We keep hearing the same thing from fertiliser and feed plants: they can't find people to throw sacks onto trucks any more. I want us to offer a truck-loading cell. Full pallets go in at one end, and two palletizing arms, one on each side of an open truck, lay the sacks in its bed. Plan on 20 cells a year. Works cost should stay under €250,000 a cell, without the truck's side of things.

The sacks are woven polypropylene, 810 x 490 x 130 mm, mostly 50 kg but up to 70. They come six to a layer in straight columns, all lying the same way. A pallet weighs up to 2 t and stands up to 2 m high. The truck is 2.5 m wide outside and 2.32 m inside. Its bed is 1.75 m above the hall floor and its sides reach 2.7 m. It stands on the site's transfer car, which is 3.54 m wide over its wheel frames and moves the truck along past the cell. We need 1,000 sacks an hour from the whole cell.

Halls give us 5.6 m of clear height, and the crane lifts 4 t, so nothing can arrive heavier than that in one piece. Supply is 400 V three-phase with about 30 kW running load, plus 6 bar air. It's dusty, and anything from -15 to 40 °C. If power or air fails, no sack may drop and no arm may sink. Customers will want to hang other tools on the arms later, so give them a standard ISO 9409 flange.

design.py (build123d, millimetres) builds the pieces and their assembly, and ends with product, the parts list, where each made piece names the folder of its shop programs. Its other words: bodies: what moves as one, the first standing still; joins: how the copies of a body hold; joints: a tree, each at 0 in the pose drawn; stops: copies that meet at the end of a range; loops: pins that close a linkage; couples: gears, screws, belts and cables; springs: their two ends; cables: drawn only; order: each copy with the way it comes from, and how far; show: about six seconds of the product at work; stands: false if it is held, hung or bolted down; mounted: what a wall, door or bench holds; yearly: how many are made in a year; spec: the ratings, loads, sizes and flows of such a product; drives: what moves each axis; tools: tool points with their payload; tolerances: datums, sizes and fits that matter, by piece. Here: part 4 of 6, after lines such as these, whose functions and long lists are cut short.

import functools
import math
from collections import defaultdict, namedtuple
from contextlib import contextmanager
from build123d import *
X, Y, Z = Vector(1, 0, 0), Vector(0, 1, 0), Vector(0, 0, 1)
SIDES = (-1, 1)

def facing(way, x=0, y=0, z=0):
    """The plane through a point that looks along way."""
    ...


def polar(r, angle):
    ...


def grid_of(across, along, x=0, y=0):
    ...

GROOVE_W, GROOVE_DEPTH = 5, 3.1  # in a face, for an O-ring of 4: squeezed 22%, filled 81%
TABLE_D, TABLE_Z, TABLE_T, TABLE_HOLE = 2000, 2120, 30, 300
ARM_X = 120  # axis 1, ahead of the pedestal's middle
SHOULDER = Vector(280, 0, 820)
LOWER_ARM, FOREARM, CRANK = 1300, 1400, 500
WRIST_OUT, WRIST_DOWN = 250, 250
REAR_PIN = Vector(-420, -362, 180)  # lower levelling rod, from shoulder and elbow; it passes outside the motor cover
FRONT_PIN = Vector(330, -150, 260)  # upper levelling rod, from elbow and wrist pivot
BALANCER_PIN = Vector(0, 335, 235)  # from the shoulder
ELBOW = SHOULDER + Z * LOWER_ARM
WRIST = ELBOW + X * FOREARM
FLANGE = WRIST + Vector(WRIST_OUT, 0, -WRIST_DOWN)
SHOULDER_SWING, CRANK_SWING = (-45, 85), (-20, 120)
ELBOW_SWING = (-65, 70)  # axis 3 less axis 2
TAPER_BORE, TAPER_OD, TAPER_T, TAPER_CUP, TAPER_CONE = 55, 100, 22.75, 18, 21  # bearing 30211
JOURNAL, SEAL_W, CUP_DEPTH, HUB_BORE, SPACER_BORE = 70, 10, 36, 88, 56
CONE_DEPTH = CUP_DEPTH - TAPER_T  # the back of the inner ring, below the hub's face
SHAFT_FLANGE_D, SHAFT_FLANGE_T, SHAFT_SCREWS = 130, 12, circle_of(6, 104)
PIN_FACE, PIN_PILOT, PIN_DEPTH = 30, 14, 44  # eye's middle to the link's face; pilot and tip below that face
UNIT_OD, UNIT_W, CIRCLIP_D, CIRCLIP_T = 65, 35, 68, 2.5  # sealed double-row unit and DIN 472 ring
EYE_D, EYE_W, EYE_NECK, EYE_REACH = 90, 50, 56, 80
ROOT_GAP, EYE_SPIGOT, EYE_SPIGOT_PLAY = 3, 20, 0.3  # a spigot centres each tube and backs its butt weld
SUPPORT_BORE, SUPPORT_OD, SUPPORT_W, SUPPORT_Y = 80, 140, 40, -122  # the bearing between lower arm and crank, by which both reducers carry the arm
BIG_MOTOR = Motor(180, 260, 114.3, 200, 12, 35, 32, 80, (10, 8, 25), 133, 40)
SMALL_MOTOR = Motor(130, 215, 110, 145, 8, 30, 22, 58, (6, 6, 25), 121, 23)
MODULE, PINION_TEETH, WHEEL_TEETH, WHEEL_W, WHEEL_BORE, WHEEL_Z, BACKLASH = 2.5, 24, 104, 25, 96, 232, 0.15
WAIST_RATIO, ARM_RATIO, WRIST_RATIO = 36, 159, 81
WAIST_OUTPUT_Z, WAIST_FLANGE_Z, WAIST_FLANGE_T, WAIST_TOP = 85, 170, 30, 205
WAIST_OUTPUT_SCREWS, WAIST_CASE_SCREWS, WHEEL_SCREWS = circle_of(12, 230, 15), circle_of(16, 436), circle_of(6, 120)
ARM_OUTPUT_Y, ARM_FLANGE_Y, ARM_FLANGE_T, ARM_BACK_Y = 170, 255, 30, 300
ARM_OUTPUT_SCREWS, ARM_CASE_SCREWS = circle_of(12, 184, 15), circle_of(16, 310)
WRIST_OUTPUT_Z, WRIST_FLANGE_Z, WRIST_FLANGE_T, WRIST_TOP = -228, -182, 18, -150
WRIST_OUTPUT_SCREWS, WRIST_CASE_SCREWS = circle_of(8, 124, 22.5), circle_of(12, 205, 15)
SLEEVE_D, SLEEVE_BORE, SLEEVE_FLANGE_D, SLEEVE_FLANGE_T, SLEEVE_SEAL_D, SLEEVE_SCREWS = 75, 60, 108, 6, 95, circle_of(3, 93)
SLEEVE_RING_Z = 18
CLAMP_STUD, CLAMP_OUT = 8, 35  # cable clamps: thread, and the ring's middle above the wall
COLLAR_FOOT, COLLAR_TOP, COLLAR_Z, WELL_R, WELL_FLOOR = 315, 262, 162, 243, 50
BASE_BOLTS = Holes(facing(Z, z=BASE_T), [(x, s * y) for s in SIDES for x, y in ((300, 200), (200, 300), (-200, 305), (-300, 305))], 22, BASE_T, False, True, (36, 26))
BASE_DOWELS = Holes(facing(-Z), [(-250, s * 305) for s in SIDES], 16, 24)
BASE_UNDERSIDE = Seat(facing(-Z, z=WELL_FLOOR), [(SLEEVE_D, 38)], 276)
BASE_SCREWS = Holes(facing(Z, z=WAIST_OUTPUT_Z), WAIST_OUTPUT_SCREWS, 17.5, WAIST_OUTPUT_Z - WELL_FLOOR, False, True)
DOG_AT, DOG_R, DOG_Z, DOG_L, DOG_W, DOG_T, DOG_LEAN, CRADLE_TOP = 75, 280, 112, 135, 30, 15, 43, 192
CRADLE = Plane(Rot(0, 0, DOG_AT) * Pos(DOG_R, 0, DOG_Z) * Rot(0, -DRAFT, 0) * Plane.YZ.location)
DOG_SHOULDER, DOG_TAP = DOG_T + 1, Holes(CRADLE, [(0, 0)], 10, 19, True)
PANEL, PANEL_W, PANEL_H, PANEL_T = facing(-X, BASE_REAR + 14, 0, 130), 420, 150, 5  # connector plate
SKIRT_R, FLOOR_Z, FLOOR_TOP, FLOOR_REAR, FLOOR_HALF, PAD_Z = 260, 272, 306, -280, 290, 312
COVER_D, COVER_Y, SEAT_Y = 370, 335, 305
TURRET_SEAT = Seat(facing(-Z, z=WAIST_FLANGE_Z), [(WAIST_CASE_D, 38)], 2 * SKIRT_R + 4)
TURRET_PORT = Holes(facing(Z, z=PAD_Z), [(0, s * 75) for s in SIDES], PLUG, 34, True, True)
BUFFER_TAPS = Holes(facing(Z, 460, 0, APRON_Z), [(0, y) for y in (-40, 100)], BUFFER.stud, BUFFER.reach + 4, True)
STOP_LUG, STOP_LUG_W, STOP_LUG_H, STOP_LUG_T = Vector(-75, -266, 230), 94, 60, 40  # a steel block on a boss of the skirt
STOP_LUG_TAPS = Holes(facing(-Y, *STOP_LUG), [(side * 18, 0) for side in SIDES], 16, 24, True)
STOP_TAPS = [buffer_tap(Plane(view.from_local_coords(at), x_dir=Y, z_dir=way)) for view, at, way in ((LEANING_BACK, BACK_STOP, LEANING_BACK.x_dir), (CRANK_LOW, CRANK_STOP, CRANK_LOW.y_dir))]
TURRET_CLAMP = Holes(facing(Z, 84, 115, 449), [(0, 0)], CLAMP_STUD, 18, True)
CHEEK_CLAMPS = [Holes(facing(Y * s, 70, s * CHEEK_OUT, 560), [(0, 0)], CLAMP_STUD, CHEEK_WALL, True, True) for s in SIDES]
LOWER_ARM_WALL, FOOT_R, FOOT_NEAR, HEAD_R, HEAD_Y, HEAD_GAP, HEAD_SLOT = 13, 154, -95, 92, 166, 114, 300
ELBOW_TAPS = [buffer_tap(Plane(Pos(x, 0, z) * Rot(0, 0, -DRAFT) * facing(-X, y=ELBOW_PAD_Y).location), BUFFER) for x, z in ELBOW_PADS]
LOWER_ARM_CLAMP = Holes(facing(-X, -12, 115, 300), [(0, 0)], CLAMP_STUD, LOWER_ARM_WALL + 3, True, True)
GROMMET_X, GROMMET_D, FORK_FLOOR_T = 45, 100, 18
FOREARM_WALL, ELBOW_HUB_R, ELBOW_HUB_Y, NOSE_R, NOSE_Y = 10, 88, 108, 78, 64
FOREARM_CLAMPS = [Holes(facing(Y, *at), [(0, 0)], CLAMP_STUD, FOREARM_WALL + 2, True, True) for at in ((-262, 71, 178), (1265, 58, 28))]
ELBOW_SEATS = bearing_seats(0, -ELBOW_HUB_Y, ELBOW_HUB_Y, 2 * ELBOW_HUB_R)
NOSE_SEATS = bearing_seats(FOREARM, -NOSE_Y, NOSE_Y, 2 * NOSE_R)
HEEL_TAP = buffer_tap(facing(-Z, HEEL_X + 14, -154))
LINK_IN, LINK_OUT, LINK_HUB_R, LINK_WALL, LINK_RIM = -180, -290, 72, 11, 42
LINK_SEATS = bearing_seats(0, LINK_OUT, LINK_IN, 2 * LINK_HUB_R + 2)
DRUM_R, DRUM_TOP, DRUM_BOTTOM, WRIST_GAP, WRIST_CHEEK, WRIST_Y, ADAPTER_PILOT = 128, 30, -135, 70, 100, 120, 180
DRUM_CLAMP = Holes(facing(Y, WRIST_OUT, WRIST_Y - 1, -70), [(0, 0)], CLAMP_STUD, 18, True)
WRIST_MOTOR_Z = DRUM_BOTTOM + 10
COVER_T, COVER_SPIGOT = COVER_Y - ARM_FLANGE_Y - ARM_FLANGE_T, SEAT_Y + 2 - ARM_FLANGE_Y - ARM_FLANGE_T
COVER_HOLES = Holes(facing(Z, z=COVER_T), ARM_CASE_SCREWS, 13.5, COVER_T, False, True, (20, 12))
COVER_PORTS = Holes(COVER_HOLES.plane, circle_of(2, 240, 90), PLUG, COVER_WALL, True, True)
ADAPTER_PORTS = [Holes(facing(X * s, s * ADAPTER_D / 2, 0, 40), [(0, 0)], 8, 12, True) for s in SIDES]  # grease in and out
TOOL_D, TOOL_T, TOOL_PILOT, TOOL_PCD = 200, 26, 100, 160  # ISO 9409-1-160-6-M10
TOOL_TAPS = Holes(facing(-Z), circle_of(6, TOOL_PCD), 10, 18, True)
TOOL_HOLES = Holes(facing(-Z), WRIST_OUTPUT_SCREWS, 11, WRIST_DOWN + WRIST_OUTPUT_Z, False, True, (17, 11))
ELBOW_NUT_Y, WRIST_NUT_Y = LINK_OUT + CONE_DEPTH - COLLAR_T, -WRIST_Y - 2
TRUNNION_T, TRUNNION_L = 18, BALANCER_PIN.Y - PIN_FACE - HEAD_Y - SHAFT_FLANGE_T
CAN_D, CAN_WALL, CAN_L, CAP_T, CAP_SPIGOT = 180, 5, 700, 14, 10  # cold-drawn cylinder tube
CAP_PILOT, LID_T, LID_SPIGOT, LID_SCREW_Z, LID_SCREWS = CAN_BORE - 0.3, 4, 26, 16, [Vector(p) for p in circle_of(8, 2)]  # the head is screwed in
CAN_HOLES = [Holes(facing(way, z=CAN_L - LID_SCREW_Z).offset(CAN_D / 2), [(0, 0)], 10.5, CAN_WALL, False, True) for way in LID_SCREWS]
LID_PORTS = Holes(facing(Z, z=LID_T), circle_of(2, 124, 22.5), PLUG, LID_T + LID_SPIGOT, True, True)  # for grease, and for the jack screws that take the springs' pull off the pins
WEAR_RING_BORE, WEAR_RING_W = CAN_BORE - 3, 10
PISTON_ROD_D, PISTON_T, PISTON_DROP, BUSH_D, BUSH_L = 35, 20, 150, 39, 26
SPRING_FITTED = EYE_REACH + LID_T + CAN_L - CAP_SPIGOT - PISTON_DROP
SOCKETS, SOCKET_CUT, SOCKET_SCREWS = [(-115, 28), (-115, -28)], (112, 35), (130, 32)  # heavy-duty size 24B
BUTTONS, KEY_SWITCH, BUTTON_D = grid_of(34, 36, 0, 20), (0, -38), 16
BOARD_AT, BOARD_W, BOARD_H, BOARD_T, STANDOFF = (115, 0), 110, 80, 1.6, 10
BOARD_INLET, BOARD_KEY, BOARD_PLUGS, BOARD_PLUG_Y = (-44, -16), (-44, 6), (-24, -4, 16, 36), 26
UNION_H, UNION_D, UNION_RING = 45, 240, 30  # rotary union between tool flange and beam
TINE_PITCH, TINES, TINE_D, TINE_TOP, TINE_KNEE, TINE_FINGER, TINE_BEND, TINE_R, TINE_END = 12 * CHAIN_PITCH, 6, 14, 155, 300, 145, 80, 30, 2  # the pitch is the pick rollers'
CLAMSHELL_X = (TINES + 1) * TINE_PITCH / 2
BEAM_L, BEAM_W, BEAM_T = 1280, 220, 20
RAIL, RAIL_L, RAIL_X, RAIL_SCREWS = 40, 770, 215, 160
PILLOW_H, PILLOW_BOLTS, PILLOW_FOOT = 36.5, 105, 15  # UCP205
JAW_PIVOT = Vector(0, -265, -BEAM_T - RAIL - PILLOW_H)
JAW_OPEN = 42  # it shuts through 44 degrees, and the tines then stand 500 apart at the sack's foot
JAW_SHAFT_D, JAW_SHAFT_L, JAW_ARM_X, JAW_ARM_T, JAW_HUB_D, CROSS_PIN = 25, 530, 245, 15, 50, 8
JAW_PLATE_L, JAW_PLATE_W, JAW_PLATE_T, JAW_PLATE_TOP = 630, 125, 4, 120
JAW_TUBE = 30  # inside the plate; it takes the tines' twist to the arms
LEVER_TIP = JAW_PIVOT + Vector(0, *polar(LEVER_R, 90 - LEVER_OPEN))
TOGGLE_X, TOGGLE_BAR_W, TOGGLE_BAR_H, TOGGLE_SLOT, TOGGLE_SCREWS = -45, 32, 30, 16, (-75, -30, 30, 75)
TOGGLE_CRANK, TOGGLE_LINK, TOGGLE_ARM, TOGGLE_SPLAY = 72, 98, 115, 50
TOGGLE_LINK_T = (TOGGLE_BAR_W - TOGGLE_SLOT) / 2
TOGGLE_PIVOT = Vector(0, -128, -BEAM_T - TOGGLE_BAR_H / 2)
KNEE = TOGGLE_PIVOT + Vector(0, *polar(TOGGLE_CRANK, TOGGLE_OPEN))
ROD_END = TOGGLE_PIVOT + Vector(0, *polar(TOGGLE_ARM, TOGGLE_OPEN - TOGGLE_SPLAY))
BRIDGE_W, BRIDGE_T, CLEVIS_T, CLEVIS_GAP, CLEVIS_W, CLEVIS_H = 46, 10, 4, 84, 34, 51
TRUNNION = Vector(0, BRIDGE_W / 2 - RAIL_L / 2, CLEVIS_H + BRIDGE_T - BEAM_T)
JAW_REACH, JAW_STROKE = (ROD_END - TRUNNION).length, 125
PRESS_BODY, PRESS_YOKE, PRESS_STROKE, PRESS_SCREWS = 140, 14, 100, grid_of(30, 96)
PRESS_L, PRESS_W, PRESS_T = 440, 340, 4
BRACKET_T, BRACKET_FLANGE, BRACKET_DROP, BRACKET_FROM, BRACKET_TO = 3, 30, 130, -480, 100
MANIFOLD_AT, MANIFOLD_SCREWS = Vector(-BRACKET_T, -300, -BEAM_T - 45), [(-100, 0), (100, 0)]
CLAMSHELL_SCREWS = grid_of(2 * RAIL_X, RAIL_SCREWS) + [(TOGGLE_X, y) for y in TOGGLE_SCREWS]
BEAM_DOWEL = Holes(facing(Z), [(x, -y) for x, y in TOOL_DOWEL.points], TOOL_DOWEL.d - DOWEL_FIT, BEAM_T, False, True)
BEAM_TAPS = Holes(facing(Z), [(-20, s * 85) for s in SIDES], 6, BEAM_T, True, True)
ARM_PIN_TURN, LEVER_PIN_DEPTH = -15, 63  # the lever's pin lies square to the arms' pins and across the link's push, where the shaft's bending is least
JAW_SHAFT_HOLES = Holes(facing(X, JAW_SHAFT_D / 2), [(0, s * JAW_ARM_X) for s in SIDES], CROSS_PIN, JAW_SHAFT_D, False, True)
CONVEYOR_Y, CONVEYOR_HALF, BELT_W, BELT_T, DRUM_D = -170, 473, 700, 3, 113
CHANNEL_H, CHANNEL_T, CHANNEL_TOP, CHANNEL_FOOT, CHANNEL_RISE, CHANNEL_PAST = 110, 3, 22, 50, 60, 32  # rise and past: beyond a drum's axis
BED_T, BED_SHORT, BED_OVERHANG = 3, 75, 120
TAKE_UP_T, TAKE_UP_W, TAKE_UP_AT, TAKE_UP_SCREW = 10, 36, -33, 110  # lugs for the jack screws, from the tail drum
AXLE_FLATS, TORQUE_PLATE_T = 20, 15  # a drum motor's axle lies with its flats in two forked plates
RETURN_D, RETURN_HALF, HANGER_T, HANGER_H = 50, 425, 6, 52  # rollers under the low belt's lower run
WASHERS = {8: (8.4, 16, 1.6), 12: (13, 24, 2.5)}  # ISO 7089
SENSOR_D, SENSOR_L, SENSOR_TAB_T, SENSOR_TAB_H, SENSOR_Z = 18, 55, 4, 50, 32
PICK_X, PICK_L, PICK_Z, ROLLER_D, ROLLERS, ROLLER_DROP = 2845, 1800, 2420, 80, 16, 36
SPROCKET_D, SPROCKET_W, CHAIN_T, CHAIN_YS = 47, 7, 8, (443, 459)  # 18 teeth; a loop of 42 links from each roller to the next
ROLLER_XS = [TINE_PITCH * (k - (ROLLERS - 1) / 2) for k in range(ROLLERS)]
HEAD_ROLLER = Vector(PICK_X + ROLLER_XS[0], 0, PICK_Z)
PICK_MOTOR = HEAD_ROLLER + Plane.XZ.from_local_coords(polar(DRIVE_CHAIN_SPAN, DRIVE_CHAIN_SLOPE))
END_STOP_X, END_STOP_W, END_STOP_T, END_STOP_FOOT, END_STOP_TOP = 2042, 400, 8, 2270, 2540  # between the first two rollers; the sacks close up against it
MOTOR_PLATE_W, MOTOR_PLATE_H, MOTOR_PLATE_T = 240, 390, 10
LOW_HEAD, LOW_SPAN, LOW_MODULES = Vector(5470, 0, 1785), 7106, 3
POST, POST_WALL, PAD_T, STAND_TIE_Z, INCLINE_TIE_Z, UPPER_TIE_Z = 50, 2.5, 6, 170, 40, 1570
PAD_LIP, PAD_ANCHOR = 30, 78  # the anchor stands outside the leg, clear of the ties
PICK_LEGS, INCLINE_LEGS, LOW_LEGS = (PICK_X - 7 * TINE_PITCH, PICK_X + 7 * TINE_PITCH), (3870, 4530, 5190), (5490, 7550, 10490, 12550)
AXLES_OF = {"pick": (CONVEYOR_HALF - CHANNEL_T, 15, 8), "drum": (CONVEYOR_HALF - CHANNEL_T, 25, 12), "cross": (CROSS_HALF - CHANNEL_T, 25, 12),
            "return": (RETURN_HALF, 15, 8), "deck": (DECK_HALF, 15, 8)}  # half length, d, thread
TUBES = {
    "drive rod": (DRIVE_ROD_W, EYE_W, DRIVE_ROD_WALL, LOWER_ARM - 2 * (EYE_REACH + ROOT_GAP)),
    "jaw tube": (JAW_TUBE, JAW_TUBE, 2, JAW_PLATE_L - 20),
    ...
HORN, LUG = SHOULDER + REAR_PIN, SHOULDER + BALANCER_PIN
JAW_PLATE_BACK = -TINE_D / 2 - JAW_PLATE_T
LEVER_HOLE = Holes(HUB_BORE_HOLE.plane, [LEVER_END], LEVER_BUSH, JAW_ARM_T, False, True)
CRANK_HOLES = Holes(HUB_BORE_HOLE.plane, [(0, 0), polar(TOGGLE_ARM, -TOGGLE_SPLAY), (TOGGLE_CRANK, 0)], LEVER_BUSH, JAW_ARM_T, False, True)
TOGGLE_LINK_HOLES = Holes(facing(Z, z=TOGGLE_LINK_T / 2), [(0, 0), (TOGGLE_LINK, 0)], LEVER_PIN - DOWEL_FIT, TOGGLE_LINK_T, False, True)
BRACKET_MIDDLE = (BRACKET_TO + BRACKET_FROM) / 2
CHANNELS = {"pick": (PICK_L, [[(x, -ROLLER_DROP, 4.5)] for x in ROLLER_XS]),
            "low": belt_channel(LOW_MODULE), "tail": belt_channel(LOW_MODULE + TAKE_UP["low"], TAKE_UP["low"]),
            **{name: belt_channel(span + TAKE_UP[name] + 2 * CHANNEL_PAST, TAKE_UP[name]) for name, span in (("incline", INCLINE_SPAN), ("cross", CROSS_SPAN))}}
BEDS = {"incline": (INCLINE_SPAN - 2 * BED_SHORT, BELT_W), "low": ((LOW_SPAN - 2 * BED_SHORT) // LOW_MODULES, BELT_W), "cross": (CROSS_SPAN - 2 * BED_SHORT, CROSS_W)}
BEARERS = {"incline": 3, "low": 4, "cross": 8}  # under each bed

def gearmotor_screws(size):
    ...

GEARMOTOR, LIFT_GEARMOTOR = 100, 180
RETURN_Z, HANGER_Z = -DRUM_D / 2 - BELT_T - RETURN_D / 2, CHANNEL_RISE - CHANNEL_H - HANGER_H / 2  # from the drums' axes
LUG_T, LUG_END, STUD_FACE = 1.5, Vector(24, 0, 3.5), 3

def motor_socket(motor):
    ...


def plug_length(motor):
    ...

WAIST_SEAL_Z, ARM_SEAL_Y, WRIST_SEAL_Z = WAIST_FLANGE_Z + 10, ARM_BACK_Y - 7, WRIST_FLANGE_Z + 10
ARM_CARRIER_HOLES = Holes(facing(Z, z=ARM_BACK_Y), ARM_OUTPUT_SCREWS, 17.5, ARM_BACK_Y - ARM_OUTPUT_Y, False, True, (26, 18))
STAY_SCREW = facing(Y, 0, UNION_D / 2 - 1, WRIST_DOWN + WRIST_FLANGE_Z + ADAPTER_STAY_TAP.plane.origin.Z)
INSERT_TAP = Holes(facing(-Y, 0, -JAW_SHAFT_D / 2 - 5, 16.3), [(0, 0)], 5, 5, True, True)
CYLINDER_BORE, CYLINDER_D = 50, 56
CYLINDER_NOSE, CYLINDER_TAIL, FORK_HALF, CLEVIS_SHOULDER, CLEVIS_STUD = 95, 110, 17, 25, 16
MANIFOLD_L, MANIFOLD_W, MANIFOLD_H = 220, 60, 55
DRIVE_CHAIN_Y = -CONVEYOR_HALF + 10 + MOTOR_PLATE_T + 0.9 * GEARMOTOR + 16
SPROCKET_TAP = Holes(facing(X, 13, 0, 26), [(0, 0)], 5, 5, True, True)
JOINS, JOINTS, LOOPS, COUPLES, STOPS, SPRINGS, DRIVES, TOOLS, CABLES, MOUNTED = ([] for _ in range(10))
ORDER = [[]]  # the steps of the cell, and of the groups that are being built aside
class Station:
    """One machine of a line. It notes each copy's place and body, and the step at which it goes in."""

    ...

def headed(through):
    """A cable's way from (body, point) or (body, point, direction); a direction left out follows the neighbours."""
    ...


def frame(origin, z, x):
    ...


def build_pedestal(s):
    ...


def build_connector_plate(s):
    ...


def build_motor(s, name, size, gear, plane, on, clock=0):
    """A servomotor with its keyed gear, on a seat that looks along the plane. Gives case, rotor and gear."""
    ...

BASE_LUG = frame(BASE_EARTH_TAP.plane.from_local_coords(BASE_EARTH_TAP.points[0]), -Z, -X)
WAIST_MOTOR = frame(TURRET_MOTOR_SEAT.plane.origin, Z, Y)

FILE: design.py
def build_waist(s, table):
    """Base, axis 1 and turret."""
    for (x, y), half in zip(BASE_DOWELS.points, table):
        s.put("Base dowel", Pos(x, y, -30), press=[half])
    with s.group("base", Z * 100):
        base = s.put("Base", Pos())
        s.put("Earth lug", BASE_LUG, way=-Z, travel=60)
        s.screws(6, 12, BASE_LUG.offset(LUG_T), [(0, 0)])
        s.put("Arm face O-ring", BASE_SCREWS.plane.offset(-GROOVE_DEPTH / 2))
        dog = s.put("Stop dog", CRADLE.offset(0.5).location * Rot(0, 0, -DOG_LEAN), "stop dog")
        s.put("Dog screw", CRADLE.offset(DOG_SHOULDER), way=CRADLE.z_dir, travel=40)
    s.screws(20, 90, BASE_BOLTS.plane.offset(-BASE_BOLTS.head[1]), BASE_BOLTS.points)
    with s.group("turret", Z * 300):
        _, carrier, hub = s.unit(Pos(), Z, 10, ("Waist reducer case", "turret"), ("Waist reducer carrier", "floor"), ("Waist reducer input", "centre gear"))
        s.put("Waist O-ring", Pos(0, 0, WAIST_SEAL_Z), "turret")
        wheel = s.put("Centre gear", Pos(0, 0, WHEEL_Z), "centre gear")
        s.screws(8, 40, facing(Z, z=WHEEL_Z + WHEEL_W), WHEEL_SCREWS, "centre gear")
        turret = s.put("Turret", Pos(), "turret", Z, 150)
        s.screws(12, 50, TURRET_SEAT.plane.offset(WAIST_FLANGE_T), WAIST_CASE_SCREWS, "turret")
        s.put("Stop lug", STOP_LUG_TAPS.plane, "turret", -Y)
        s.screws(16, 60, STOP_LUG_TAPS.plane.offset(STOP_LUG_T), STOP_LUG_TAPS.points, "turret")
    s.screws(16, 60, BASE_UNDERSIDE.plane, WAIST_OUTPUT_SCREWS)
    with s.group("sleeve", Z * -360):
        s.put("Cable sleeve", Pos(0, 0, WELL_FLOOR))
        s.put("Sleeve O-ring", Pos(0, 0, WELL_FLOOR + SLEEVE_RING_Z), travel=270)
    s.screws(6, 16, BASE_UNDERSIDE.plane.offset(SLEEVE_FLANGE_T), SLEEVE_SCREWS)
    s.put("Sleeve seal", Pos(0, 0, PAD_Z - SEAL_W), "turret", Z, 30, press=[turret])
    *motor, pinion = build_motor(s, "waist", "Arm", "Pinion", WAIST_MOTOR, "turret", 180 / PINION_TEETH)  # a gap meets the centre gear's tooth
    s.step([s.place("Grease plug", TURRET_PORT.plane.location * Pos(*p), "turret") for p in TURRET_PORT.points], Z, 20)
    s.step([s.place("Buffer", BUFFER_TAPS.plane.location * Pos(*p), "turret") for p in BUFFER_TAPS.points], Z, 20)
    for tap in STOP_TAPS:
        s.put("Flat buffer", tap.plane, "turret", tap.plane.z_dir, 20)
    s.joint("waist", "floor", "turret", (0, 0, WAIST_FLANGE_Z), Z, range=[-180, 180])
    s.joint("stop dog", "floor", "stop dog", CRADLE.offset(DOG_SHOULDER / 2).origin, CRADLE.z_dir, range=[0, 2 * DOG_LEAN])
    s.stops("stop dog", JOINTS[-1]["range"], [dog, base])
    s.joint("centre gear", "turret", "centre gear", (0, 0, WAIST_TOP), Z)
    s.couple("centre gear", "waist", [hub, carrier], ratio=WAIST_RATIO, unit=True)
    s.couple("waist rotor", "centre gear", [pinion, wheel], ratio=-WHEEL_TEETH / PINION_TEETH)
    s.drive("waist", motor, 3900, 9800, 110, brake=True)


def build_arm_and_crank(s):
    """Lower arm and crank, joined by their bearing on the bench and lowered between the cheeks."""
    with s.group("lower arm and crank", Y * -8, Vector(90, 0, 20), Z * 600):
        crank = s.put("Crank", Pos(SHOULDER), "crank")
        journal = s.put("Crank journal", facing(Y, *SHOULDER).offset(-ARM_OUTPUT_Y), "crank", -Y, press=[crank])
        s.put("Flat buffer", Pos(SHOULDER) * HEEL_TAP.plane.location, "crank", -Z, 20)
        _, inner = s.unit(facing(Y, *SHOULDER).offset(SUPPORT_Y), Y, 50, ("Support bearing outer ring", "lower arm"), ("Support bearing inner ring", "crank"))
        JOINS.append([inner, journal, "press"])
        s.put("Lower arm", Pos(SHOULDER), "lower arm", Y, 60)
        for tap in ELBOW_TAPS:
            s.put("Buffer", Pos(SHOULDER) * tap.plane.location, "lower arm", tap.plane.z_dir, 20)


def build_shoulder(s):
    """Axis 2 in the far cheek and axis 3 in the near one."""
    for side, joint, other, body, limits in ((1, "shoulder", {"crank": 20}, "lower arm", SHOULDER_SWING), (-1, "crank", {"shoulder": 50}, "crank", CRANK_SWING)):
        out = Y * side
        axis, cover = facing(out, *SHOULDER), facing(out, *SHOULDER).offset(ARM_FLANGE_Y + ARM_FLANGE_T)
        _, carrier = s.unit(axis, out, 150, ("Arm reducer case", "turret"), ("Arm reducer carrier", body))
        if side > 0:
            build_arm_and_crank(s)
        s.screws(16, 140, axis.offset(ARM_BACK_Y - ARM_CARRIER_HOLES.head[1]), ARM_OUTPUT_SCREWS, body)  # their heads lie in the grease, and are bedded in sealant
        s.put("Cover O-ring", axis.offset(ARM_SEAL_Y), "turret", out, 30)
        s.put("Motor cover", cover, "turret", out, 40)
        s.screws(12, 90, cover.offset(COVER_T - COVER_HOLES.head[1]), ARM_CASE_SCREWS, "turret")
        s.step([s.place("Grease plug", cover.location * Pos(*p, COVER_T), "turret") for p in COVER_PORTS.points], out, 20)
        *motor, sun = build_motor(s, joint, "Arm", "Arm reducer input", frame(SHOULDER + out * COVER_Y, out, -X), "turret")
        s.joint(joint, "turret", body, SHOULDER + out * ARM_FLANGE_Y, Y, range=list(limits), after={s.own(k): v for k, v in {**other, "waist": math.copysign(45, s.origin.Y), "flange": 90}.items()})
        s.couple(f"{joint} rotor", joint, [sun, carrier], ratio=ARM_RATIO, unit=True)
        s.drive(joint, motor, 4700, 11000, 110, brake=True)


def fit_bearings(s, hub, origin, seats, spacer, outer, inner):
    """Taper roller bearings, the spacer between their inner rings, and lip seals in a hub."""
    for seat in seats:
        plane = Plane(Pos(origin) * seat.plane.location)
        if seat is seats[1]:
            s.put(spacer, plane.offset(-CONE_DEPTH - TAPER_CONE).location * Rot(180, 0, 0), inner, plane.z_dir, 200)
        cup, _ = s.unit(plane.offset(-CUP_DEPTH), plane.z_dir, 50, ("Taper bearing cup", outer), ("Taper bearing cone", inner))
        JOINS.append([cup, hub, "press"])
        s.put("Pivot seal", plane.offset(-SEAL_W - 1), outer, plane.z_dir, 20, press=[hub])

def build_elbow(s):
    """Forearm, wrist and elbow link with the upper levelling rod. Gives the tool flange."""
    near, far = facing(-Y, *ELBOW), facing(Y, *ELBOW).offset(HEAD_Y)
    s.put("Grommet", Pos(ELBOW + Vector(GROMMET_X, 0, -HEAD_SLOT)), "lower arm", Z, 40)
    with s.group("forearm", Z * 250):
        forearm = s.put("Forearm", Pos(ELBOW), "forearm")
        fit_bearings(s, forearm, ELBOW, ELBOW_SEATS, "Elbow spacer", "forearm", "lower arm")
        fit_bearings(s, forearm, ELBOW, NOSE_SEATS, "Nose spacer", "forearm", "wrist")
    s.put("Elbow shaft", far, "lower arm", Y, 500)
    s.put("Balancer trunnion", far.offset(SHAFT_FLANGE_T), "lower arm", Y, 20)
    s.screws(12, 50, far.offset(SHAFT_FLANGE_T + TRUNNION_T), SHAFT_SCREWS, "lower arm")
    flange = build_wrist(s)
    s.put("Elbow sleeve", near.offset(ELBOW_HUB_Y - CONE_DEPTH), "lower arm", -Y, 230)
    with s.group("elbow link", Y * -160):
        link = s.put("Elbow link", Pos(ELBOW), "elbow link")
        fit_bearings(s, link, ELBOW, LINK_SEATS, "Link spacer", "elbow link", "lower arm")
        pins = build_rod(s, "Upper levelling rod", "Rod eye", X, [(ELBOW + FRONT_PIN, Y, "elbow link"), (WRIST + FRONT_PIN, -Y, "wrist")], Y * 60)
        fit_pins(s, "Rod pin", pins[:1])
    fit_pins(s, "Rod pin", pins[1:])
    s.put("Elbow collar", near.offset(-LINK_OUT - CONE_DEPTH), "lower arm", -Y, 50)
    s.put("Locknut", near.offset(-ELBOW_NUT_Y), "lower arm", -Y, 30)
    s.joint("elbow", "lower arm", "forearm", ELBOW, Y, range=list(ELBOW_SWING))
    s.joint("elbow link", "lower arm", "elbow link", ELBOW + Y * (LINK_IN + LINK_OUT) / 2, Y)
    return flange


def build_wrist(s):
    """Axis 4, built on the bench and pinned to the forearm. Gives the tool flange."""
    axis, below = facing(Z, *(WRIST + X * WRIST_OUT)), facing(-Z, *(WRIST + X * WRIST_OUT))
    with s.group("wrist", X * 200):
        s.put("Wrist housing", Pos(WRIST), "wrist")
        with s.group("wrist drive", Z * -260):
            _, carrier = s.unit(axis, Z, 10, ("Wrist reducer case", "wrist"), ("Wrist reducer carrier", "gripper"))
            s.put("Wrist O-ring", axis.offset(WRIST_SEAL_Z), "wrist")
            s.put("Wrist adapter", axis.offset(WRIST_FLANGE_Z), "wrist")
            for port in ADAPTER_PORTS:
                s.put("Wrist grease plug", axis.offset(WRIST_FLANGE_Z).location * port.plane.offset(-1).location, "wrist", port.plane.z_dir, 12)  # with thread sealant
            *motor, sun = build_motor(s, "flange", "Wrist", "Wrist reducer input", frame(axis.offset(WRIST_MOTOR_Z).origin, Z, Y), "wrist")
        s.screws(8, 80, below.offset(WRIST_FLANGE_T - WRIST_FLANGE_Z), WRIST_CASE_SCREWS, "wrist")
        flange = s.put("Tool flange", Pos(FLANGE), "gripper", -Z, 20)
        s.screws(10, 25, below.offset(WRIST_DOWN - TOOL_HOLES.head[1]), WRIST_OUTPUT_SCREWS, "gripper")
    near, far = facing(-Y, *WRIST), facing(Y, *WRIST).offset(WRIST_Y)
    s.put("Wrist shaft", far, "wrist", Y, 290)
    s.screws(12, 50, far.offset(SHAFT_FLANGE_T), SHAFT_SCREWS, "wrist")
    s.put("Wrist sleeve", near.offset(NOSE_Y - CONE_DEPTH), "wrist", -Y, 90)
    s.put("Locknut", near.offset(-WRIST_NUT_Y), "wrist", -Y, 30)
    s.joint("wrist pivot", "forearm", "wrist", WRIST, Y)
    s.joint("flange", "wrist", "gripper", axis.offset(WRIST_FLANGE_Z).origin, Z, range=[-300, 300])
    s.couple("flange rotor", "flange", [sun, carrier], ratio=WRIST_RATIO, unit=True)
    s.drive("flange", motor, 620, 1800, 220, brake=True)
    return flange


def fit_eye_bearing(s, eye, plane, body, pin_body):
    outer, _ = s.unit(plane, plane.z_dir, 50, ("Eye bearing outer ring", body), ("Eye bearing inner ring", pin_body))
    JOINS.append([outer, eye, "press"])
    s.put("Circlip", plane.offset(UNIT_W / 2), body, plane.z_dir, 15)
    s.put("Pin spacer", plane.offset(-PIN_FACE), pin_body, -plane.z_dir, 15)


def fit_pins(s, pin, seats):
    for plane, body in seats:
        s.put(pin, plane, body, plane.z_dir, 150 if pin == "Fork pin" else 105)


def build_rod(s, tube, eye, along, ends, *moves):
    """A welded rod between two ends (point, side of the pin's head, the pin's body). Gives the places of its pins."""
    body, seats = tube.lower(), [(frame(at, way, along * sign), on) for (at, way, on), sign in zip(ends, (1, -1))]
    with s.group(body, *moves):
        middle = s.put(tube, frame(ends[0][0] + along * (EYE_REACH + ROOT_GAP), along, Y.cross(along)), body)
        eyes = [s.put(eye, plane, body, -plane.x_dir, 20, weld=[middle]) for plane, _ in seats]
        for name, (plane, on) in zip(eyes, seats):
            fit_eye_bearing(s, name, plane, body, on)
    s.joint(body, ends[0][2], body, ends[0][0], Y)
    s.loop(body, ends[1][2], ends[1][0], Y)
    return seats


def build_balancer(s):
    top, foot = frame(ELBOW + Y * BALANCER_PIN.Y, Y, -Z), frame(LUG, Y, Z)
    head, piston = top.origin - Z * (EYE_REACH + LID_T), top.origin - Z * PISTON_DROP
    with s.group("balancer", Y * 100):
        rod = s.put("Balancer rod", Pos(LUG + Z * EYE_REACH), "balancer rod")
        lower = s.put("Balancer eye", foot, "balancer rod", -Z, 20, weld=[rod])
        with s.group("balancer can", Z * 700):
            can = s.put("Balancer can", Pos(head - Z * CAN_L), "balancer")
            gland = s.put("Balancer gland", facing(-Z, *(head - Z * CAN_L)), "balancer", -Z, 20, weld=[can])
            s.put("Balancer bush", facing(-Z, *(head - Z * (CAN_L + CAP_T))), "balancer", -Z, 40, press=[gland])
        springs = [s.put(piece, Pos(piston - Z * SPRING_FITTED), "balancer", Z, 700) for piece in ("Balancer spring", "Inner balancer spring")]
        with s.group("balancer piston", Z * 100):  # a press holds it down on the springs until its screw is in
            s.put("Balancer piston", Pos(piston + Z * CAP_SPIGOT), "balancer rod")
            strip = s.place("Wear ring", Pos(piston + Z * (CAP_SPIGOT - WEAR_RING_W / 2)), "balancer rod")
            ORDER[-1].append({"put": [strip], "in_place": "wound"})  # cut from the roll and laid round in its groove
        s.screws(16, 50, facing(Z, *(piston + Z * PISTON_T)), [(0, 0)], "balancer rod")
        with s.group("balancer head", Z * 40):
            cap = s.put("Balancer head", Pos(head), "balancer")
            upper = s.put("Balancer eye", top, "balancer", Z, 20, weld=[cap])
        for hole in CAN_HOLES:
            s.screws(10, 25, Plane(Pos(head - Z * CAN_L) * hole.plane.location), hole.points, "balancer")
        fit_eye_bearing(s, upper, top, "balancer", "lower arm")
        fit_eye_bearing(s, lower, foot, "balancer rod", "turret")
    fit_pins(s, "Rod pin", [(top, "lower arm"), (foot, "turret")])
    s.step([s.place("Grease plug", Pos(head) * Pos(*p, LID_T), "balancer") for p in LID_PORTS.points], Z, 20)
    s.joint("balancer", "lower arm", "balancer", top.origin, Y)
    s.joint("balancer rod", "balancer", "balancer rod", piston, -Z, "slide")
    s.loop("balancer rod", "turret", LUG, Y)
    SPRINGS.extend({"copy": spring, "from": [s.own("balancer"), s.point(piston - Z * SPRING_FITTED)], "to": [s.own("balancer rod"), s.point(piston)]} for spring in springs)


def build_toggle(s, jaw, place, bar):
    """Lever, links and crank, pressed together like a chain and pinned in the bar. place: the frame of the toggle's plane."""
    def axis(at, toward):
        return Plane(place * frame(at, X, toward).location)

    lever, link, crank = axis(JAW_PIVOT, Vector(0, *polar(1, -JAW_OPEN))), axis(LEVER_TIP, KNEE - LEVER_TIP), axis(TOGGLE_PIVOT, KNEE - TOGGLE_PIVOT)
    along, beside = lever.z_dir, (TOGGLE_SLOT + TOGGLE_LINK_T) / 2
    with s.group(f"{jaw} toggle", along.cross(Z) * 60):
        first = s.put("Toggle link", link.offset(-beside), f"{jaw} link")
        pins = [s.put("Toggle pin", link.location * Pos(*p, -TOGGLE_BAR_W / 2), f"{jaw} link", along, 20, press=[first]) for p in TOGGLE_LINK_HOLES.points]
        for piece, plane, holes, body in (("Jaw lever", lever, LEVER_HOLE, jaw), ("Toggle crank", crank, CRANK_HOLES, f"{jaw} crank")):
            with s.group(f"{body} bushed", along * 30):
                boss = s.put(piece, plane, body)
                for p in holes.points:
                    s.put("Toggle bush", plane.location * Pos(*p, -JAW_ARM_T / 2), body, along, 20, press=[boss])
        s.put("Toggle link", link.offset(beside), f"{jaw} link", along, 20, press=pins)
    s.put("Toggle pin", crank.offset(-TOGGLE_BAR_W / 2), "gripper", -X, 40, press=[bar])
    s.joint(f"{jaw} crank", "gripper", f"{jaw} crank", crank.origin, along)
    s.joint(f"{jaw} knee", f"{jaw} crank", f"{jaw} link", crank.from_local_coords((TOGGLE_CRANK, 0)), along)
    s.loop(f"{jaw} link", jaw, link.origin, along)


def build_jaw(s, jaw, place, bar):
    """A comb on its shaft, with its toggle and cylinder. place: the clamshell's frame, in which this jaw lies toward -y."""
    def turn(plane):
        return Plane(place * plane.location)

    shaft = turn(frame(JAW_PIVOT, X, Vector(0, *polar(1, -JAW_OPEN))))
    drive = Pos(TOGGLE_X, 0) * place
    barrel, along = Plane(drive * frame(TRUNNION, ROD_END - TRUNNION, X).location), shaft.z_dir
    blocks = [turn(frame(JAW_PIVOT + X * side * RAIL_X, X * -side, Y * -side)) for side in SIDES]
    for plane in blocks:
        s.unit(plane, -Z, 20, ("Pillow block", "gripper"), ("Pillow block insert", jaw))
    s.screws(10, 45, turn(facing(-Z, 0, JAW_PIVOT.Y, -BEAM_T - RAIL - PILLOW_FOOT)), grid_of(2 * RAIL_X, PILLOW_BOLTS), "gripper")
    with s.group(f"{jaw} comb", Z * -150):
        back = Plane(shaft.location * frame((JAW_PLATE_BACK, -JAW_PLATE_TOP - JAW_PLATE_W / 2, 0), X, Z).location)
        blade = s.put("Jaw plate", back, jaw)
        middle, half = Plane(shaft.location * Pos(JAW_TUBE / 2 - TINE_D / 2, JAW_TUBE / 2 - TINE_TOP)), TUBES["jaw tube"][3] / 2
        tube = s.put("Jaw tube", middle.offset(-half), jaw, back.z_dir, 20, weld=[blade])
        tines = s.step([s.place("Tine", shaft.offset(TINE_PITCH * (k - (TINES - 1) / 2)), jaw) for k in range(TINES)], back.z_dir, 20)
        arms = s.step([s.place("Jaw arm", shaft.offset(side * JAW_ARM_X), jaw) for side in SIDES], -back.z_dir, 60)
        JOINS.extend([name, blade, "weld"] for name in tines + arms)
        plug_ends(s, "Jaw tube cap", tube, middle.origin - X * half, 2 * half, jaw, middle.x_dir)
    build_toggle(s, jaw, drive, bar)
    hub = Plane(shaft.location * Rot(0, 0, ARM_PIN_TURN))
    pinned = frame(shaft.origin, X, hub.x_dir)
    axle = s.put("Jaw shaft", pinned, jaw, X * math.copysign(1, shaft.origin.X), JAW_SHAFT_L + 10)
    s.step([s.place("Set screw", plane.location * INSERT_TAP.plane.location, jaw) for plane in blocks], -Z, 10)
    pins = s.step([s.place("Spring pin", pinned.location * facing(X, -JAW_HUB_D / 2, 0, z).location, jaw) for _, z in JAW_SHAFT_HOLES.points], hub.x_dir, JAW_HUB_D + 2)
    JOINS.extend([pin, axle, "press"] for pin in pins)
    s.put("Spring pin", frame(shaft.origin + X * TOGGLE_X, hub.y_dir, X).offset(-JAW_HUB_D / 2), jaw, -hub.y_dir, JAW_HUB_D + 2, press=[axle])
    with s.group(f"{jaw} bridge", Z * 60):
        seat = turn(facing(Z, 0, TRUNNION.Y, -BEAM_T))
        bridge = s.put("Cylinder bridge", seat, "gripper")
        s.put("Cylinder clevis", drive * frame((0, TRUNNION.Y, BRIDGE_T - BEAM_T), Z, Y).location, "gripper", weld=[bridge])
    s.screws(10, 25, seat.offset(BRIDGE_T), [(side * RAIL_X, 0) for side in SIDES], "gripper")
    cylinder = s.unit(barrel, barrel.y_dir * -1, 100, ("Jaw cylinder", f"{jaw} cylinder"), ("Jaw cylinder rod", f"{jaw} rod"))
    for side in SIDES:
        s.put("Trunnion pin", facing(along * side, *barrel.origin).offset((CLEVIS_GAP - 1) / 2 + 5), f"{jaw} cylinder", along * side, 20)
    s.step([s.place("Clevis screw", facing(along, *barrel.offset(JAW_REACH).origin).offset(FORK_HALF), f"{jaw} rod")], along, 43, [Z * 150])
    s.joint(jaw, "gripper", jaw, shaft.origin, along)
    s.joint(f"{jaw} trunnion", "gripper", f"{jaw} cylinder", barrel.origin, along)
    s.joint(f"{jaw} stroke", f"{jaw} cylinder", f"{jaw} rod", barrel.origin, -barrel.z_dir, "slide", range=[0, round(JAW_STROKE, 2)])
    s.loop(f"{jaw} rod", f"{jaw} crank", barrel.offset(JAW_REACH).origin, along)
    s.stops(f"{jaw} stroke", JOINTS[-1]["range"], cylinder)
    s.drive(f"{jaw} stroke", cylinder, 825, 990, 300)  # at 5 and 6 bar


def build_gripper(s, flange):
    with s.group("gripper", Z * -130):
        beam = s.put("Gripper beam", Pos(), "gripper")
        s.put("Flange dowel", Pos(*BEAM_DOWEL.points[0], -14), "gripper", press=[beam])
        s.unit(Pos(0, 0, UNION_H), Z, 80, ("Rotary union ring", "wrist"), ("Rotary union rotor", "gripper"))
        s.put("Valve bracket", frame((0, BRACKET_MIDDLE, -BEAM_T), Z, Y), "gripper", -Z)
        s.screws(6, 16, facing(-Z, z=-BEAM_T - BRACKET_T), BEAM_TAPS.points, "gripper")
        s.put("Valve manifold", facing(X, *MANIFOLD_AT), "gripper", -X)
        s.screws(6, 12, facing(X, *MANIFOLD_AT).offset(BRACKET_T), MANIFOLD_SCREWS, "gripper")
        for k, x in enumerate((-CLAMSHELL_X, CLAMSHELL_X)):
            s.step([s.place("Clamshell rail", Pos(x + side * RAIL_X, 0, -BEAM_T), "gripper") for side in SIDES], -Z, 20)
            bar = s.put("Toggle bar", Pos(x + TOGGLE_X, 0, TOGGLE_PIVOT.Z), "gripper", -Z, 20)
            s.screws(10, 45, facing(Z, x), CLAMSHELL_SCREWS, "gripper")
            press = f"hold-down {k + 1}"
            cylinder = s.unit(Pos(x, 0, -BEAM_T), -Z, 20, ("Hold-down cylinder", "gripper"), ("Hold-down cylinder rod", press))
            s.screws(8, 35, facing(Z, x), PRESS_SCREWS, "gripper")
            yoke = facing(-Z, x, 0, -BEAM_T - PRESS_BODY - PRESS_YOKE)
            shoe = s.put("Hold-down plate", yoke, press, -Z)
            s.screws(8, 16, yoke.offset(PRESS_T), PRESS_SCREWS, press)
            s.put("Hold-down pad", yoke.offset(PRESS_T), press, -Z, glue=[shoe])
            s.joint(press, "gripper", press, (x, 0, -PRESS_BODY), -Z, "slide", range=[0, PRESS_STROKE])
            s.stops(press, (0, PRESS_STROKE), cylinder)
            s.drive(press, cylinder, 630, 750, 200)  # at 5 and 6 bar
            for half in (0, 1):
                build_jaw(s, f"jaw {2 * k + half + 1}", Pos(x, 0) * Rot(0, 0, 180 * half), bar)
    s.screws(10, 80, facing(-Z, z=-BEAM_T), TOOL_TAPS.points, "gripper")
    s.screws(6, 16, STAY_SCREW, [(0, -UNION_H)], "wrist")
    TOOLS.append({"on": flange, "at": s.point((0, 0, UNION_H)), "payload_kg": 140})  # two sacks of 70 kg; with the gripper that is drawn, 260 kg on the flange


def build_arm(line, y):
    table = build_pedestal(Station(line, (0, y, 0)))
    s = Station(line, (ARM_X, y, TABLE_Z))
    build_waist(s, table)
    build_shoulder(s)
    flange = build_elbow(s)
    fit_pins(s, "Fork pin", build_rod(s, "Drive rod", "Drive rod eye", Z, [(SHOULDER - X * CRANK, -Y, "crank"), (ELBOW - X * CRANK, -Y, "forearm")], Y * -2.5, X * -150))
    fit_pins(s, "Rod pin", build_rod(s, "Lower levelling rod", "Rod eye", Z, [(HORN, -Y, "turret"), (ELBOW + REAR_PIN, -Y, "elbow link")], Y * -60))
    build_balancer(s)
    build_connector_plate(s)
    hand = Station(line, s.origin + FLANGE - Z * UNION_H)
    build_gripper(hand, flange)
    run_harness(s)
    run_hoses(hand)


SHEATH, EARTH = "#a00810 plastic", "#9ab414 plastic"
LOOP_R, LOOP_DROP = 60, 370


def run_harness(s):
    """From the sockets in the base through axis 1, and on through both arms to wrist and gripper."""
    def on_panel(u, v, w):
        return PANEL.from_local_coords((u, v, w))

    def through_waist(k):
        """A loop hangs through the pedestal's top, so that half a turn twists 700 mm of cable."""
        x, y = polar(18, 60 * k)
        u, v = SOCKETS[k > 3]
        start = on_panel(u + 28 * (k % 4) - 42, v, PANEL_T - 20)
        return [("floor", start, X), ("floor", (-440, y * 2 + x, 30), X), ("floor", (-185, y, 35 - x / 2), X), ("floor", (-2 * LOOP_R - x, y, -15), -Z), ("floor", (-2 * LOOP_R - x, y, -LOOP_DROP), -Z),
                ("floor", (-LOOP_R, y, -LOOP_DROP - LOOP_R - x), X), ("floor", (x, y, -LOOP_DROP), Z), ("turret", (x, y, PAD_Z + 20), Z)]

    def plug_in(motor, plane, body="turret"):
        socket = Plane(plane.location * motor_socket(motor).location)
        s.put("Arm motor plug" if motor is BIG_MOTOR else "Servo lead plug", socket, body, socket.z_dir, 15)
        return body, socket.offset(plug_length(motor)).origin, -socket.z_dir

    def clamp(holes, origin, body, along, piece="Harness clamp"):
        seat = frame(holes.plane.origin + origin, holes.plane.z_dir, along)
        s.put(piece, seat, body, seat.z_dir, 18)
        return body, seat.offset(CLAMP_OUT).origin, along

    def strand(way, k):
        """One of the three cables that lie round a way."""
        out = Y
        for body, at, heading in headed(way):
            out = (out - heading * out.dot(heading)).normalized()
            u, v = polar(7, 120 * k)
            yield body, at + out * u + heading.cross(out) * v, heading

    # Only the clamps hold the harness. Between them it slides: the loop under axis 2 and the bow behind the elbow pay out as the arm moves
    arms = [("turret", (10, 105, 455)), clamp(TURRET_CLAMP, Vector(), "turret", X), ("turret", (230, 115, 484), X), ("turret", (295, 115, 545), Z), ("turret", (220, 115, 606), -X),
            ("turret", (40, 115, 800), Z), clamp(LOWER_ARM_CLAMP, SHOULDER, "lower arm", Z), ("lower arm", SHOULDER + Vector(-42, 65, 385), (0.3, -1, 0.4)),
            ("lower arm", SHOULDER + Vector(5, 15, 395), (1, -0.3, 0.2)), ("lower arm", SHOULDER + Vector(95, 0, 520), Z), ("lower arm", ELBOW + Vector(GROMMET_X, 10, -HEAD_SLOT - 5), Z),
            ("lower arm", ELBOW + Vector(38, 65, -185), (-0.4, 1, 0.7)), ("lower arm", ELBOW + Vector(-25, 96, -160), -X), ("forearm", ELBOW + Vector(-335, 110, 100), Z),
            clamp(FOREARM_CLAMPS[0], ELBOW, "forearm", X), ("forearm", ELBOW + Vector(-150, 68, 170), (1, -0.8, 0)), ("forearm", ELBOW + Vector(0, 0, 180), X),
            ("forearm", ELBOW + Vector(420, 0, 157)), ("forearm", WRIST + Vector(-340, 0, 66), (6, 0, -1)), ("forearm", WRIST + Vector(-225, 55, 46), (6, 6, -1)), clamp(FOREARM_CLAMPS[1], ELBOW, "forearm", X),
            ("forearm", WRIST + Vector(-85, 145, 30), (0.4, 1, 0)), ("wrist", WRIST + Vector(10, 205, 30), X)]
    s.cable(13, "black rubber", *through_waist(3), ("turret", (-45, 70, 390), Y), ("turret", (-60, 215, 430), Y), ("turret", (-110, 268, 465), -X), plug_in(BIG_MOTOR, WAIST_MOTOR))
    for k, side, holes in zip((0, 2), SIDES, CHEEK_CLAMPS):
        s.cable(13, SHEATH, *through_waist(k), ("turret", (-20, side * 140, 410), Y * side), ("turret", (-10, side * 310, 430)), clamp(holes, Vector(), "turret", Z, "Lead clamp"),
                ("turret", (25, side * 450, 750)), plug_in(BIG_MOTOR, frame(SHOULDER + Y * side * COVER_Y, Y * side, -X)))
    s.cable(12, SHEATH, *through_waist(1), *strand(arms, 0), ("wrist", WRIST + Vector(190, 185, 50), X), plug_in(SMALL_MOTOR, frame(WRIST + Vector(WRIST_OUT, 0, WRIST_MOTOR_Z), Z, Y), "wrist"))
    _, drum, _ = clamp(DRUM_CLAMP, WRIST, "wrist", -Z)
    for k, d, x in ((1, 8, -7), (2, 10, 7)):
        s.cable(d, SHEATH, *through_waist(3 + k), *strand(arms, k), ("wrist", WRIST + Vector(170, 165, 10 + x), X), ("wrist", drum + X * x, -Z),
                ("wrist", FLANGE + Vector(x, drum.Y + 2, 25), -Z), ("wrist", FLANGE + Vector(x, UNION_D / 2, -UNION_RING / 2 - 2), -Y))
    s.cable(5, EARTH, ("floor", on_panel(SOCKETS[0][0] - 50, SOCKETS[0][1] + 10, PANEL_T - 20), X), ("floor", (-300, -75, 30), X), ("floor", (-85, -75, 22), X), ("floor", BASE_LUG.from_local_coords(LUG_END), X))
    board = -STANDOFF - BOARD_T - 8
    s.cable(6, "black rubber", ("floor", on_panel(SOCKETS[1][0] + 42, SOCKETS[1][1], PANEL_T - 20), X), ("floor", on_panel(0, -45, -70)), ("floor", on_panel(BOARD_AT[0] + BOARD_INLET[0], BOARD_INLET[1], board), -X))
    s.cable(6, "black rubber", ("floor", on_panel(*KEY_SWITCH, PANEL_T - 30), X), ("floor", on_panel(35, -12, -62)), ("floor", on_panel(BOARD_AT[0] + BOARD_KEY[0], BOARD_KEY[1], board), -X))
    for k, (u, v) in enumerate(BUTTONS):
        plug = BOARD_AT[0] + BOARD_PLUGS[k]
        s.cable(4, "black rubber", ("floor", on_panel(u, v, PANEL_T - 30), X), ("floor", on_panel(55, 25, -55 - 5 * k)), ("floor", on_panel(plug, BOARD_PLUG_Y, board), -X))
        s.cable(4, "black rubber", ("floor", on_panel(plug, -BOARD_PLUG_Y, board), X), ("floor", on_panel(0, -20, -85 - 5 * k)), ("floor", on_panel(SOCKETS[0][0] + 28 * k - 31, SOCKETS[0][1] - 10, PANEL_T - 20), -X))


def run_hoses(s):
    """Air and signals from the rotary union to the valves, and two air tubes from these to each cylinder of the gripper."""
    inlet = MANIFOLD_AT + Vector(-44, 0, MANIFOLD_W / 2)
    for d, x, y in ((8, -7, 76), (10, 7, 58)):
        s.cable(d, SHEATH, ("gripper", (x, -TOOL_D / 2, 7), -Y), ("gripper", inlet + Vector(10, y + 42, 45), -Y), ("gripper", inlet + Y * y, -Z))
    for k, (x, port) in enumerate((x, port) for x in (-CLAMSHELL_X, CLAMSHELL_X) for port in (0, 1)):
        way = X * math.copysign(1, x)

        def outlet(valve):
            return ("gripper", MANIFOLD_AT + Vector(-44, 45 * valve - 81 + 9 * k, MANIFOLD_W / 2), Z), ("gripper", (x * 0.45, -190 + 20 * valve + 8 * port, 12), way)

        for half in (0, 1):
            place = Pos(x + TOGGLE_X, 0) * Rot(0, 0, 180 * half)
            barrel, body = Plane(place * frame(TRUNNION, ROD_END - TRUNNION, X).location), f"jaw {2 * (x > 0) + half + 1} cylinder"
            mouth = barrel.offset((CYLINDER_NOSE - 16, 14 - CYLINDER_TAIL)[port]).origin
            s.cable(6, SHEATH, *outlet(2 * half), *[("gripper", (x * 0.65 + 8 * port, 0, 20), Y)] * half, ("gripper", (x * 0.65 + 8 * port, 0.85 * mouth.Y, 45)), (body, mouth - way * CYLINDER_D / 2, way))
        s.cable(6, SHEATH, *outlet(1), ("gripper", (x * 0.7, -150 + 8 * port, -40), -Z), ("gripper", (x * 0.9, -105, -BEAM_T - 60 - 60 * port), way), ("gripper", (x, -56, -BEAM_T - 45 - 75 * port), Y))


def build_stand(s, xs, legs, ties, levels=(STAND_TIE_Z,)):
    """Leg pairs on anchored pads, tied near the floor. Gives the legs of the near and of the far side."""
    rows = []
    for side in SIDES:
        y, row = side * (CONVEYOR_HALF - POST / 2), []
        for x, leg in zip(xs, legs):
            MOUNTED.append(s.put("Stand pad", Pos(x, y + side * PAD_LIP, PAD_T / 2) * Rot(0, 0, 90 - 90 * side)))
            row.append(s.put(leg, Pos(x, y, PAD_T), weld=MOUNTED[-1:]))
        for k, tie in enumerate(ties):
            s.put(tie, frame((xs[k] + POST / 2, y, levels[0]), X, Y), way=Y * side, weld=row[k:k + 2])
        rows.append(row)
    for x, pair in zip(xs, zip(*rows)):
        for z in levels:
            s.put("Cross tie", facing(Y, x, POST - CONVEYOR_HALF, z), weld=pair)
    return rows


def fit_roller(s, name, plane, axle, shell, kind, wall, on="floor", way=Z):
    """A roller or drum along the plane's axis, screwed between two walls."""
    half, _, d = AXLES_OF[kind]
    parts = s.unit(plane, way, 200, (axle, on), (shell, name))
    for side in SIDES:
        seat = facing(plane.z_dir * side, *plane.origin).offset(half + wall)
        if d > 8:
            s.put("Drum washer", seat, on, seat.z_dir, 10)
            seat = seat.offset(WASHERS[d][2])
        s.screws(d, 25 if d > 8 else 20 if wall > 5 else 16, seat, [(0, 0)], on)
    s.joint(name, on, name, plane.origin, plane.z_dir)
    return parts


def fit_photo_eye(s, channel, top):
    """A photo-eye on a tab. top: a frame on the channel's outer edge, with y the way that it looks. Gives the end of its cable, from below."""
    tab = Plane(top * frame((0, 8, SENSOR_TAB_H / 2), Y, -X).location)
    eye = Plane(tab.location * Pos(0, SENSOR_Z - SENSOR_TAB_H / 2, SENSOR_TAB_T))
    s.put("Sensor tab", tab, way=tab.y_dir, travel=20, weld=[channel])
    s.put("Photo-eye", eye, way=eye.z_dir, travel=SENSOR_L + 5)
    s.put("Sensor nut", eye.offset(-SENSOR_TAB_T - 4), way=-eye.z_dir, travel=SENSOR_L)
    return [("floor", eye.from_local_coords(at), way) for at, way in (((0, -160, -25), -eye.z_dir), ((0, -40, -SENSOR_L - 25), eye.y_dir), ((0, 0, -SENSOR_L), eye.z_dir))]


def fit_earth(s, tube, plane):
    """A welded stud with its ring terminal. Gives the end of the earth wire."""
    lug = plane.offset(STUD_FACE)
    s.put("Earth stud", plane, way=plane.z_dir, travel=20, weld=[tube])
    s.put("Earth lug", lug, way=plane.z_dir, travel=20)
    s.put("Earth nut", lug.offset(LUG_T), way=plane.z_dir, travel=20)
    return "floor", lug.from_local_coords(LUG_END), -lug.x_dir


def weld_belt_frame(s, name, head, span, half, bearing_on):
    """Channels, bearers and slider beds. head: the drum motor's axis, with x toward the tail. bearing_on: what the channels of each side are welded to. Gives the pairs of channels."""
    length, bed, modules, pairs = CHANNELS[name][0], BEDS[name][0], len(bearing_on[0]), []
    bearer, top = "Cross bed bearer" if name == "cross" else "Bed bearer", DRUM_D / 2 - 0.5 - BED_T
    for k in range(modules):
        kind = "tail" if 0 < k == modules - 1 else name
        x, middle = k * length + CHANNELS[kind][0] / 2 - CHANNEL_PAST, span / 2 + (k - (modules - 1) / 2) * bed
        pairs.append([s.put(f"{kind.capitalize()} channel", head * Pos(x, side * half, CHANNEL_RISE) * Rot(0, 0, 90 + 90 * side), weld=[*on[k], *(pair[i] for pair in pairs[-1:])])
                      for i, (side, on) in enumerate(zip(SIDES, bearing_on))])
        xs = [middle + (i / (BEARERS[name] - 1) - 0.5) * (bed - 2 * BED_OVERHANG) for i in range(BEARERS[name])]
        bearers = [s.put(bearer, head * facing(Y, x, CHANNEL_T - half, top - TUBES[bearer.lower()][1] / 2).location, way=Plane(head).x_dir, travel=length, weld=pairs[k]) for x in xs]
        s.put(f"{name.capitalize()} bed", head * Pos(middle, 0, top + BED_T / 2), weld=bearers)
    return pairs


def fit_belt(s, name, head, span, half, pairs):
    """Torque plates, take-ups, drums and belt in that frame."""
    def at(plane):
        return Plane(head * plane.location)

    along, (kind, size) = Plane(head).x_dir, ("cross", "Wide drum") if name == "cross" else ("drum", "Drum")
    for side, first, channel in zip(SIDES, pairs[0], pairs[-1]):
        s.put("Torque plate", at(facing(-Y, y=side * (half - CHANNEL_T - TORQUE_PLATE_T / 2))), way=-along, weld=[first])
        lug = at(facing(X, span + TAKE_UP_AT, side * (half - CHANNEL_T - TAKE_UP_W / 2)))
        s.put("Take-up lug", lug, way=along, weld=[channel])
        with s.group(f"jack screw on {channel}", along * -25, lug.x_dir * -side * 60, along * 220):
            s.put("Take-up nut", lug.offset(-8.4))
            s.put("Jack screw", facing(-along, *lug.origin).offset(TAKE_UP_AT + TAKE_UP_SCREW + AXLES_OF[kind][1] / 2), way=-along, travel=TAKE_UP_SCREW)
    k = int(along.Y < -0.5)  # the side that its cable comes from
    lead = fit_photo_eye(s, pairs[0][k], head * Pos(-12, SIDES[k] * half, CHANNEL_RISE) * Rot(0, 0, 180 * k))
    motor = fit_roller(s, f"{name} belt", at(facing(-Y)), f"{size} motor axle", f"{size} motor shell", kind, CHANNEL_T, way=-along)
    tail = fit_roller(s, f"{name} tail", at(facing(-Y, span)), f"{size} axle", f"{size} shell", kind, CHANNEL_T, way=along)
    belt = s.place(f"{name.capitalize()} belt", at(facing(-Y)))
    ORDER[-1].append({"put": [belt], "in_place": "threaded"})  # drawn round the drums and spliced
    s.couple(f"{name} tail", f"{name} belt", [tail[1], motor[1]], belt=belt)
    s.drive(f"{name} belt", motor, 65, 130, 600)
    return lead


def fit_return_rollers(s, pairs):
    for k, (leg, pair) in enumerate(zip(LOW_LEGS[1:3], pairs[::2]), 1):
        at = Vector(leg - 90, 0, LOW_HEAD.Z)
        for side, channel in zip(SIDES, pair):
            s.put("Roller hanger", facing(-Y, *(at + Vector(0, side * (RETURN_HALF + HANGER_T / 2), HANGER_Z))), way=-Z, travel=20, weld=[channel])
        fit_roller(s, f"return roller {k}", facing(-Y, *(at + Z * RETURN_Z)), "Return roller axle", "Return roller", "return", HANGER_T, way=-Z)

def build_pick_table(s):
    legs, under = build_stand(s, PICK_LEGS, ["Pick leg"] * 2, ["Pick tie"]), PICK_Z + ROLLER_DROP - CHANNEL_H
    tie = s.put("Cross tie", facing(Y, PICK_LEGS[0], POST - CONVEYOR_HALF, END_STOP_FOOT - POST / 2), way=-X, weld=[row[0] for row in legs])
    s.put("End stop", facing(X, END_STOP_X - END_STOP_T / 2, 0, (END_STOP_FOOT + END_STOP_TOP) / 2), weld=[tie])
    sides = [s.put("Pick channel", Pos(PICK_X, side * CONVEYOR_HALF, PICK_Z + ROLLER_DROP) * Rot(0, 0, 90 + 90 * side), weld=row) for side, row in zip(SIDES, legs)]
    wall, rollers = 10 + MOTOR_PLATE_T - CONVEYOR_HALF, []
    s.put("Motor plate", facing(-Y, PICK_MOTOR.X, wall, under - MOTOR_PLATE_H / 2), way=-Y, weld=sides[:1])
    eyes = [fit_photo_eye(s, sides[0], Pos(x, -CONVEYOR_HALF, PICK_Z + ROLLER_DROP)) for x in (PICK_X - 762, PICK_X + 45)]
    for k, x in enumerate(ROLLER_XS):
        piece = "Pick roller" if k else "Head roller"
        rollers.append(fit_roller(s, f"roller {k + 1}", facing(Y, PICK_X + x, 0, PICK_Z), f"{piece} axle", piece, "pick", CHANNEL_T, way=X if k else -X)[1])
    face = facing(Y, *PICK_MOTOR).offset(wall + 0.9 * GEARMOTOR)
    motor = s.unit(face, Y, 100, ("Gearmotor", "floor"), ("Gearmotor shaft", "pick drive"))
    s.screws(8, 110, face, gearmotor_screws(GEARMOTOR))
    for piece, rise in (("Motor washer", 0), ("Motor nut", WASHERS[8][2])):
        s.step([s.place(piece, facing(-Y, *PICK_MOTOR).offset(MOTOR_PLATE_T - wall + rise).location * Pos(*p)) for p in gearmotor_screws(GEARMOTOR)], -Y, 20)
    sprocket = s.put("Drive sprocket", face, "pick drive", Y, 70)
    s.put("Set screw", face.location * SPROCKET_TAP.plane.location, "pick drive", face.x_dir, 10)
    chains = [s.place("Drive chain", frame(HEAD_ROLLER + Y * DRIVE_CHAIN_Y, Y, PICK_MOTOR - HEAD_ROLLER)),
              *(s.place("Roller chain", facing(Y, PICK_X + x, CHAIN_YS[k % 2], PICK_Z)) for k, x in enumerate(ROLLER_XS[:-1]))]
    ORDER[-1].append({"put": chains, "in_place": "threaded"})  # closed by their connecting links
    s.joint("pick drive", "floor", "pick drive", face.origin, -Y)
    s.couple("roller 1", "pick drive", [rollers[0], sprocket], belt=chains[0])
    for k in range(1, ROLLERS):
        s.couple(f"roller {k + 1}", f"roller {k}", [rollers[k], rollers[k - 1]], belt=chains[k])
    s.drive("pick drive", motor, 22, 45, 840)
    return legs, eyes
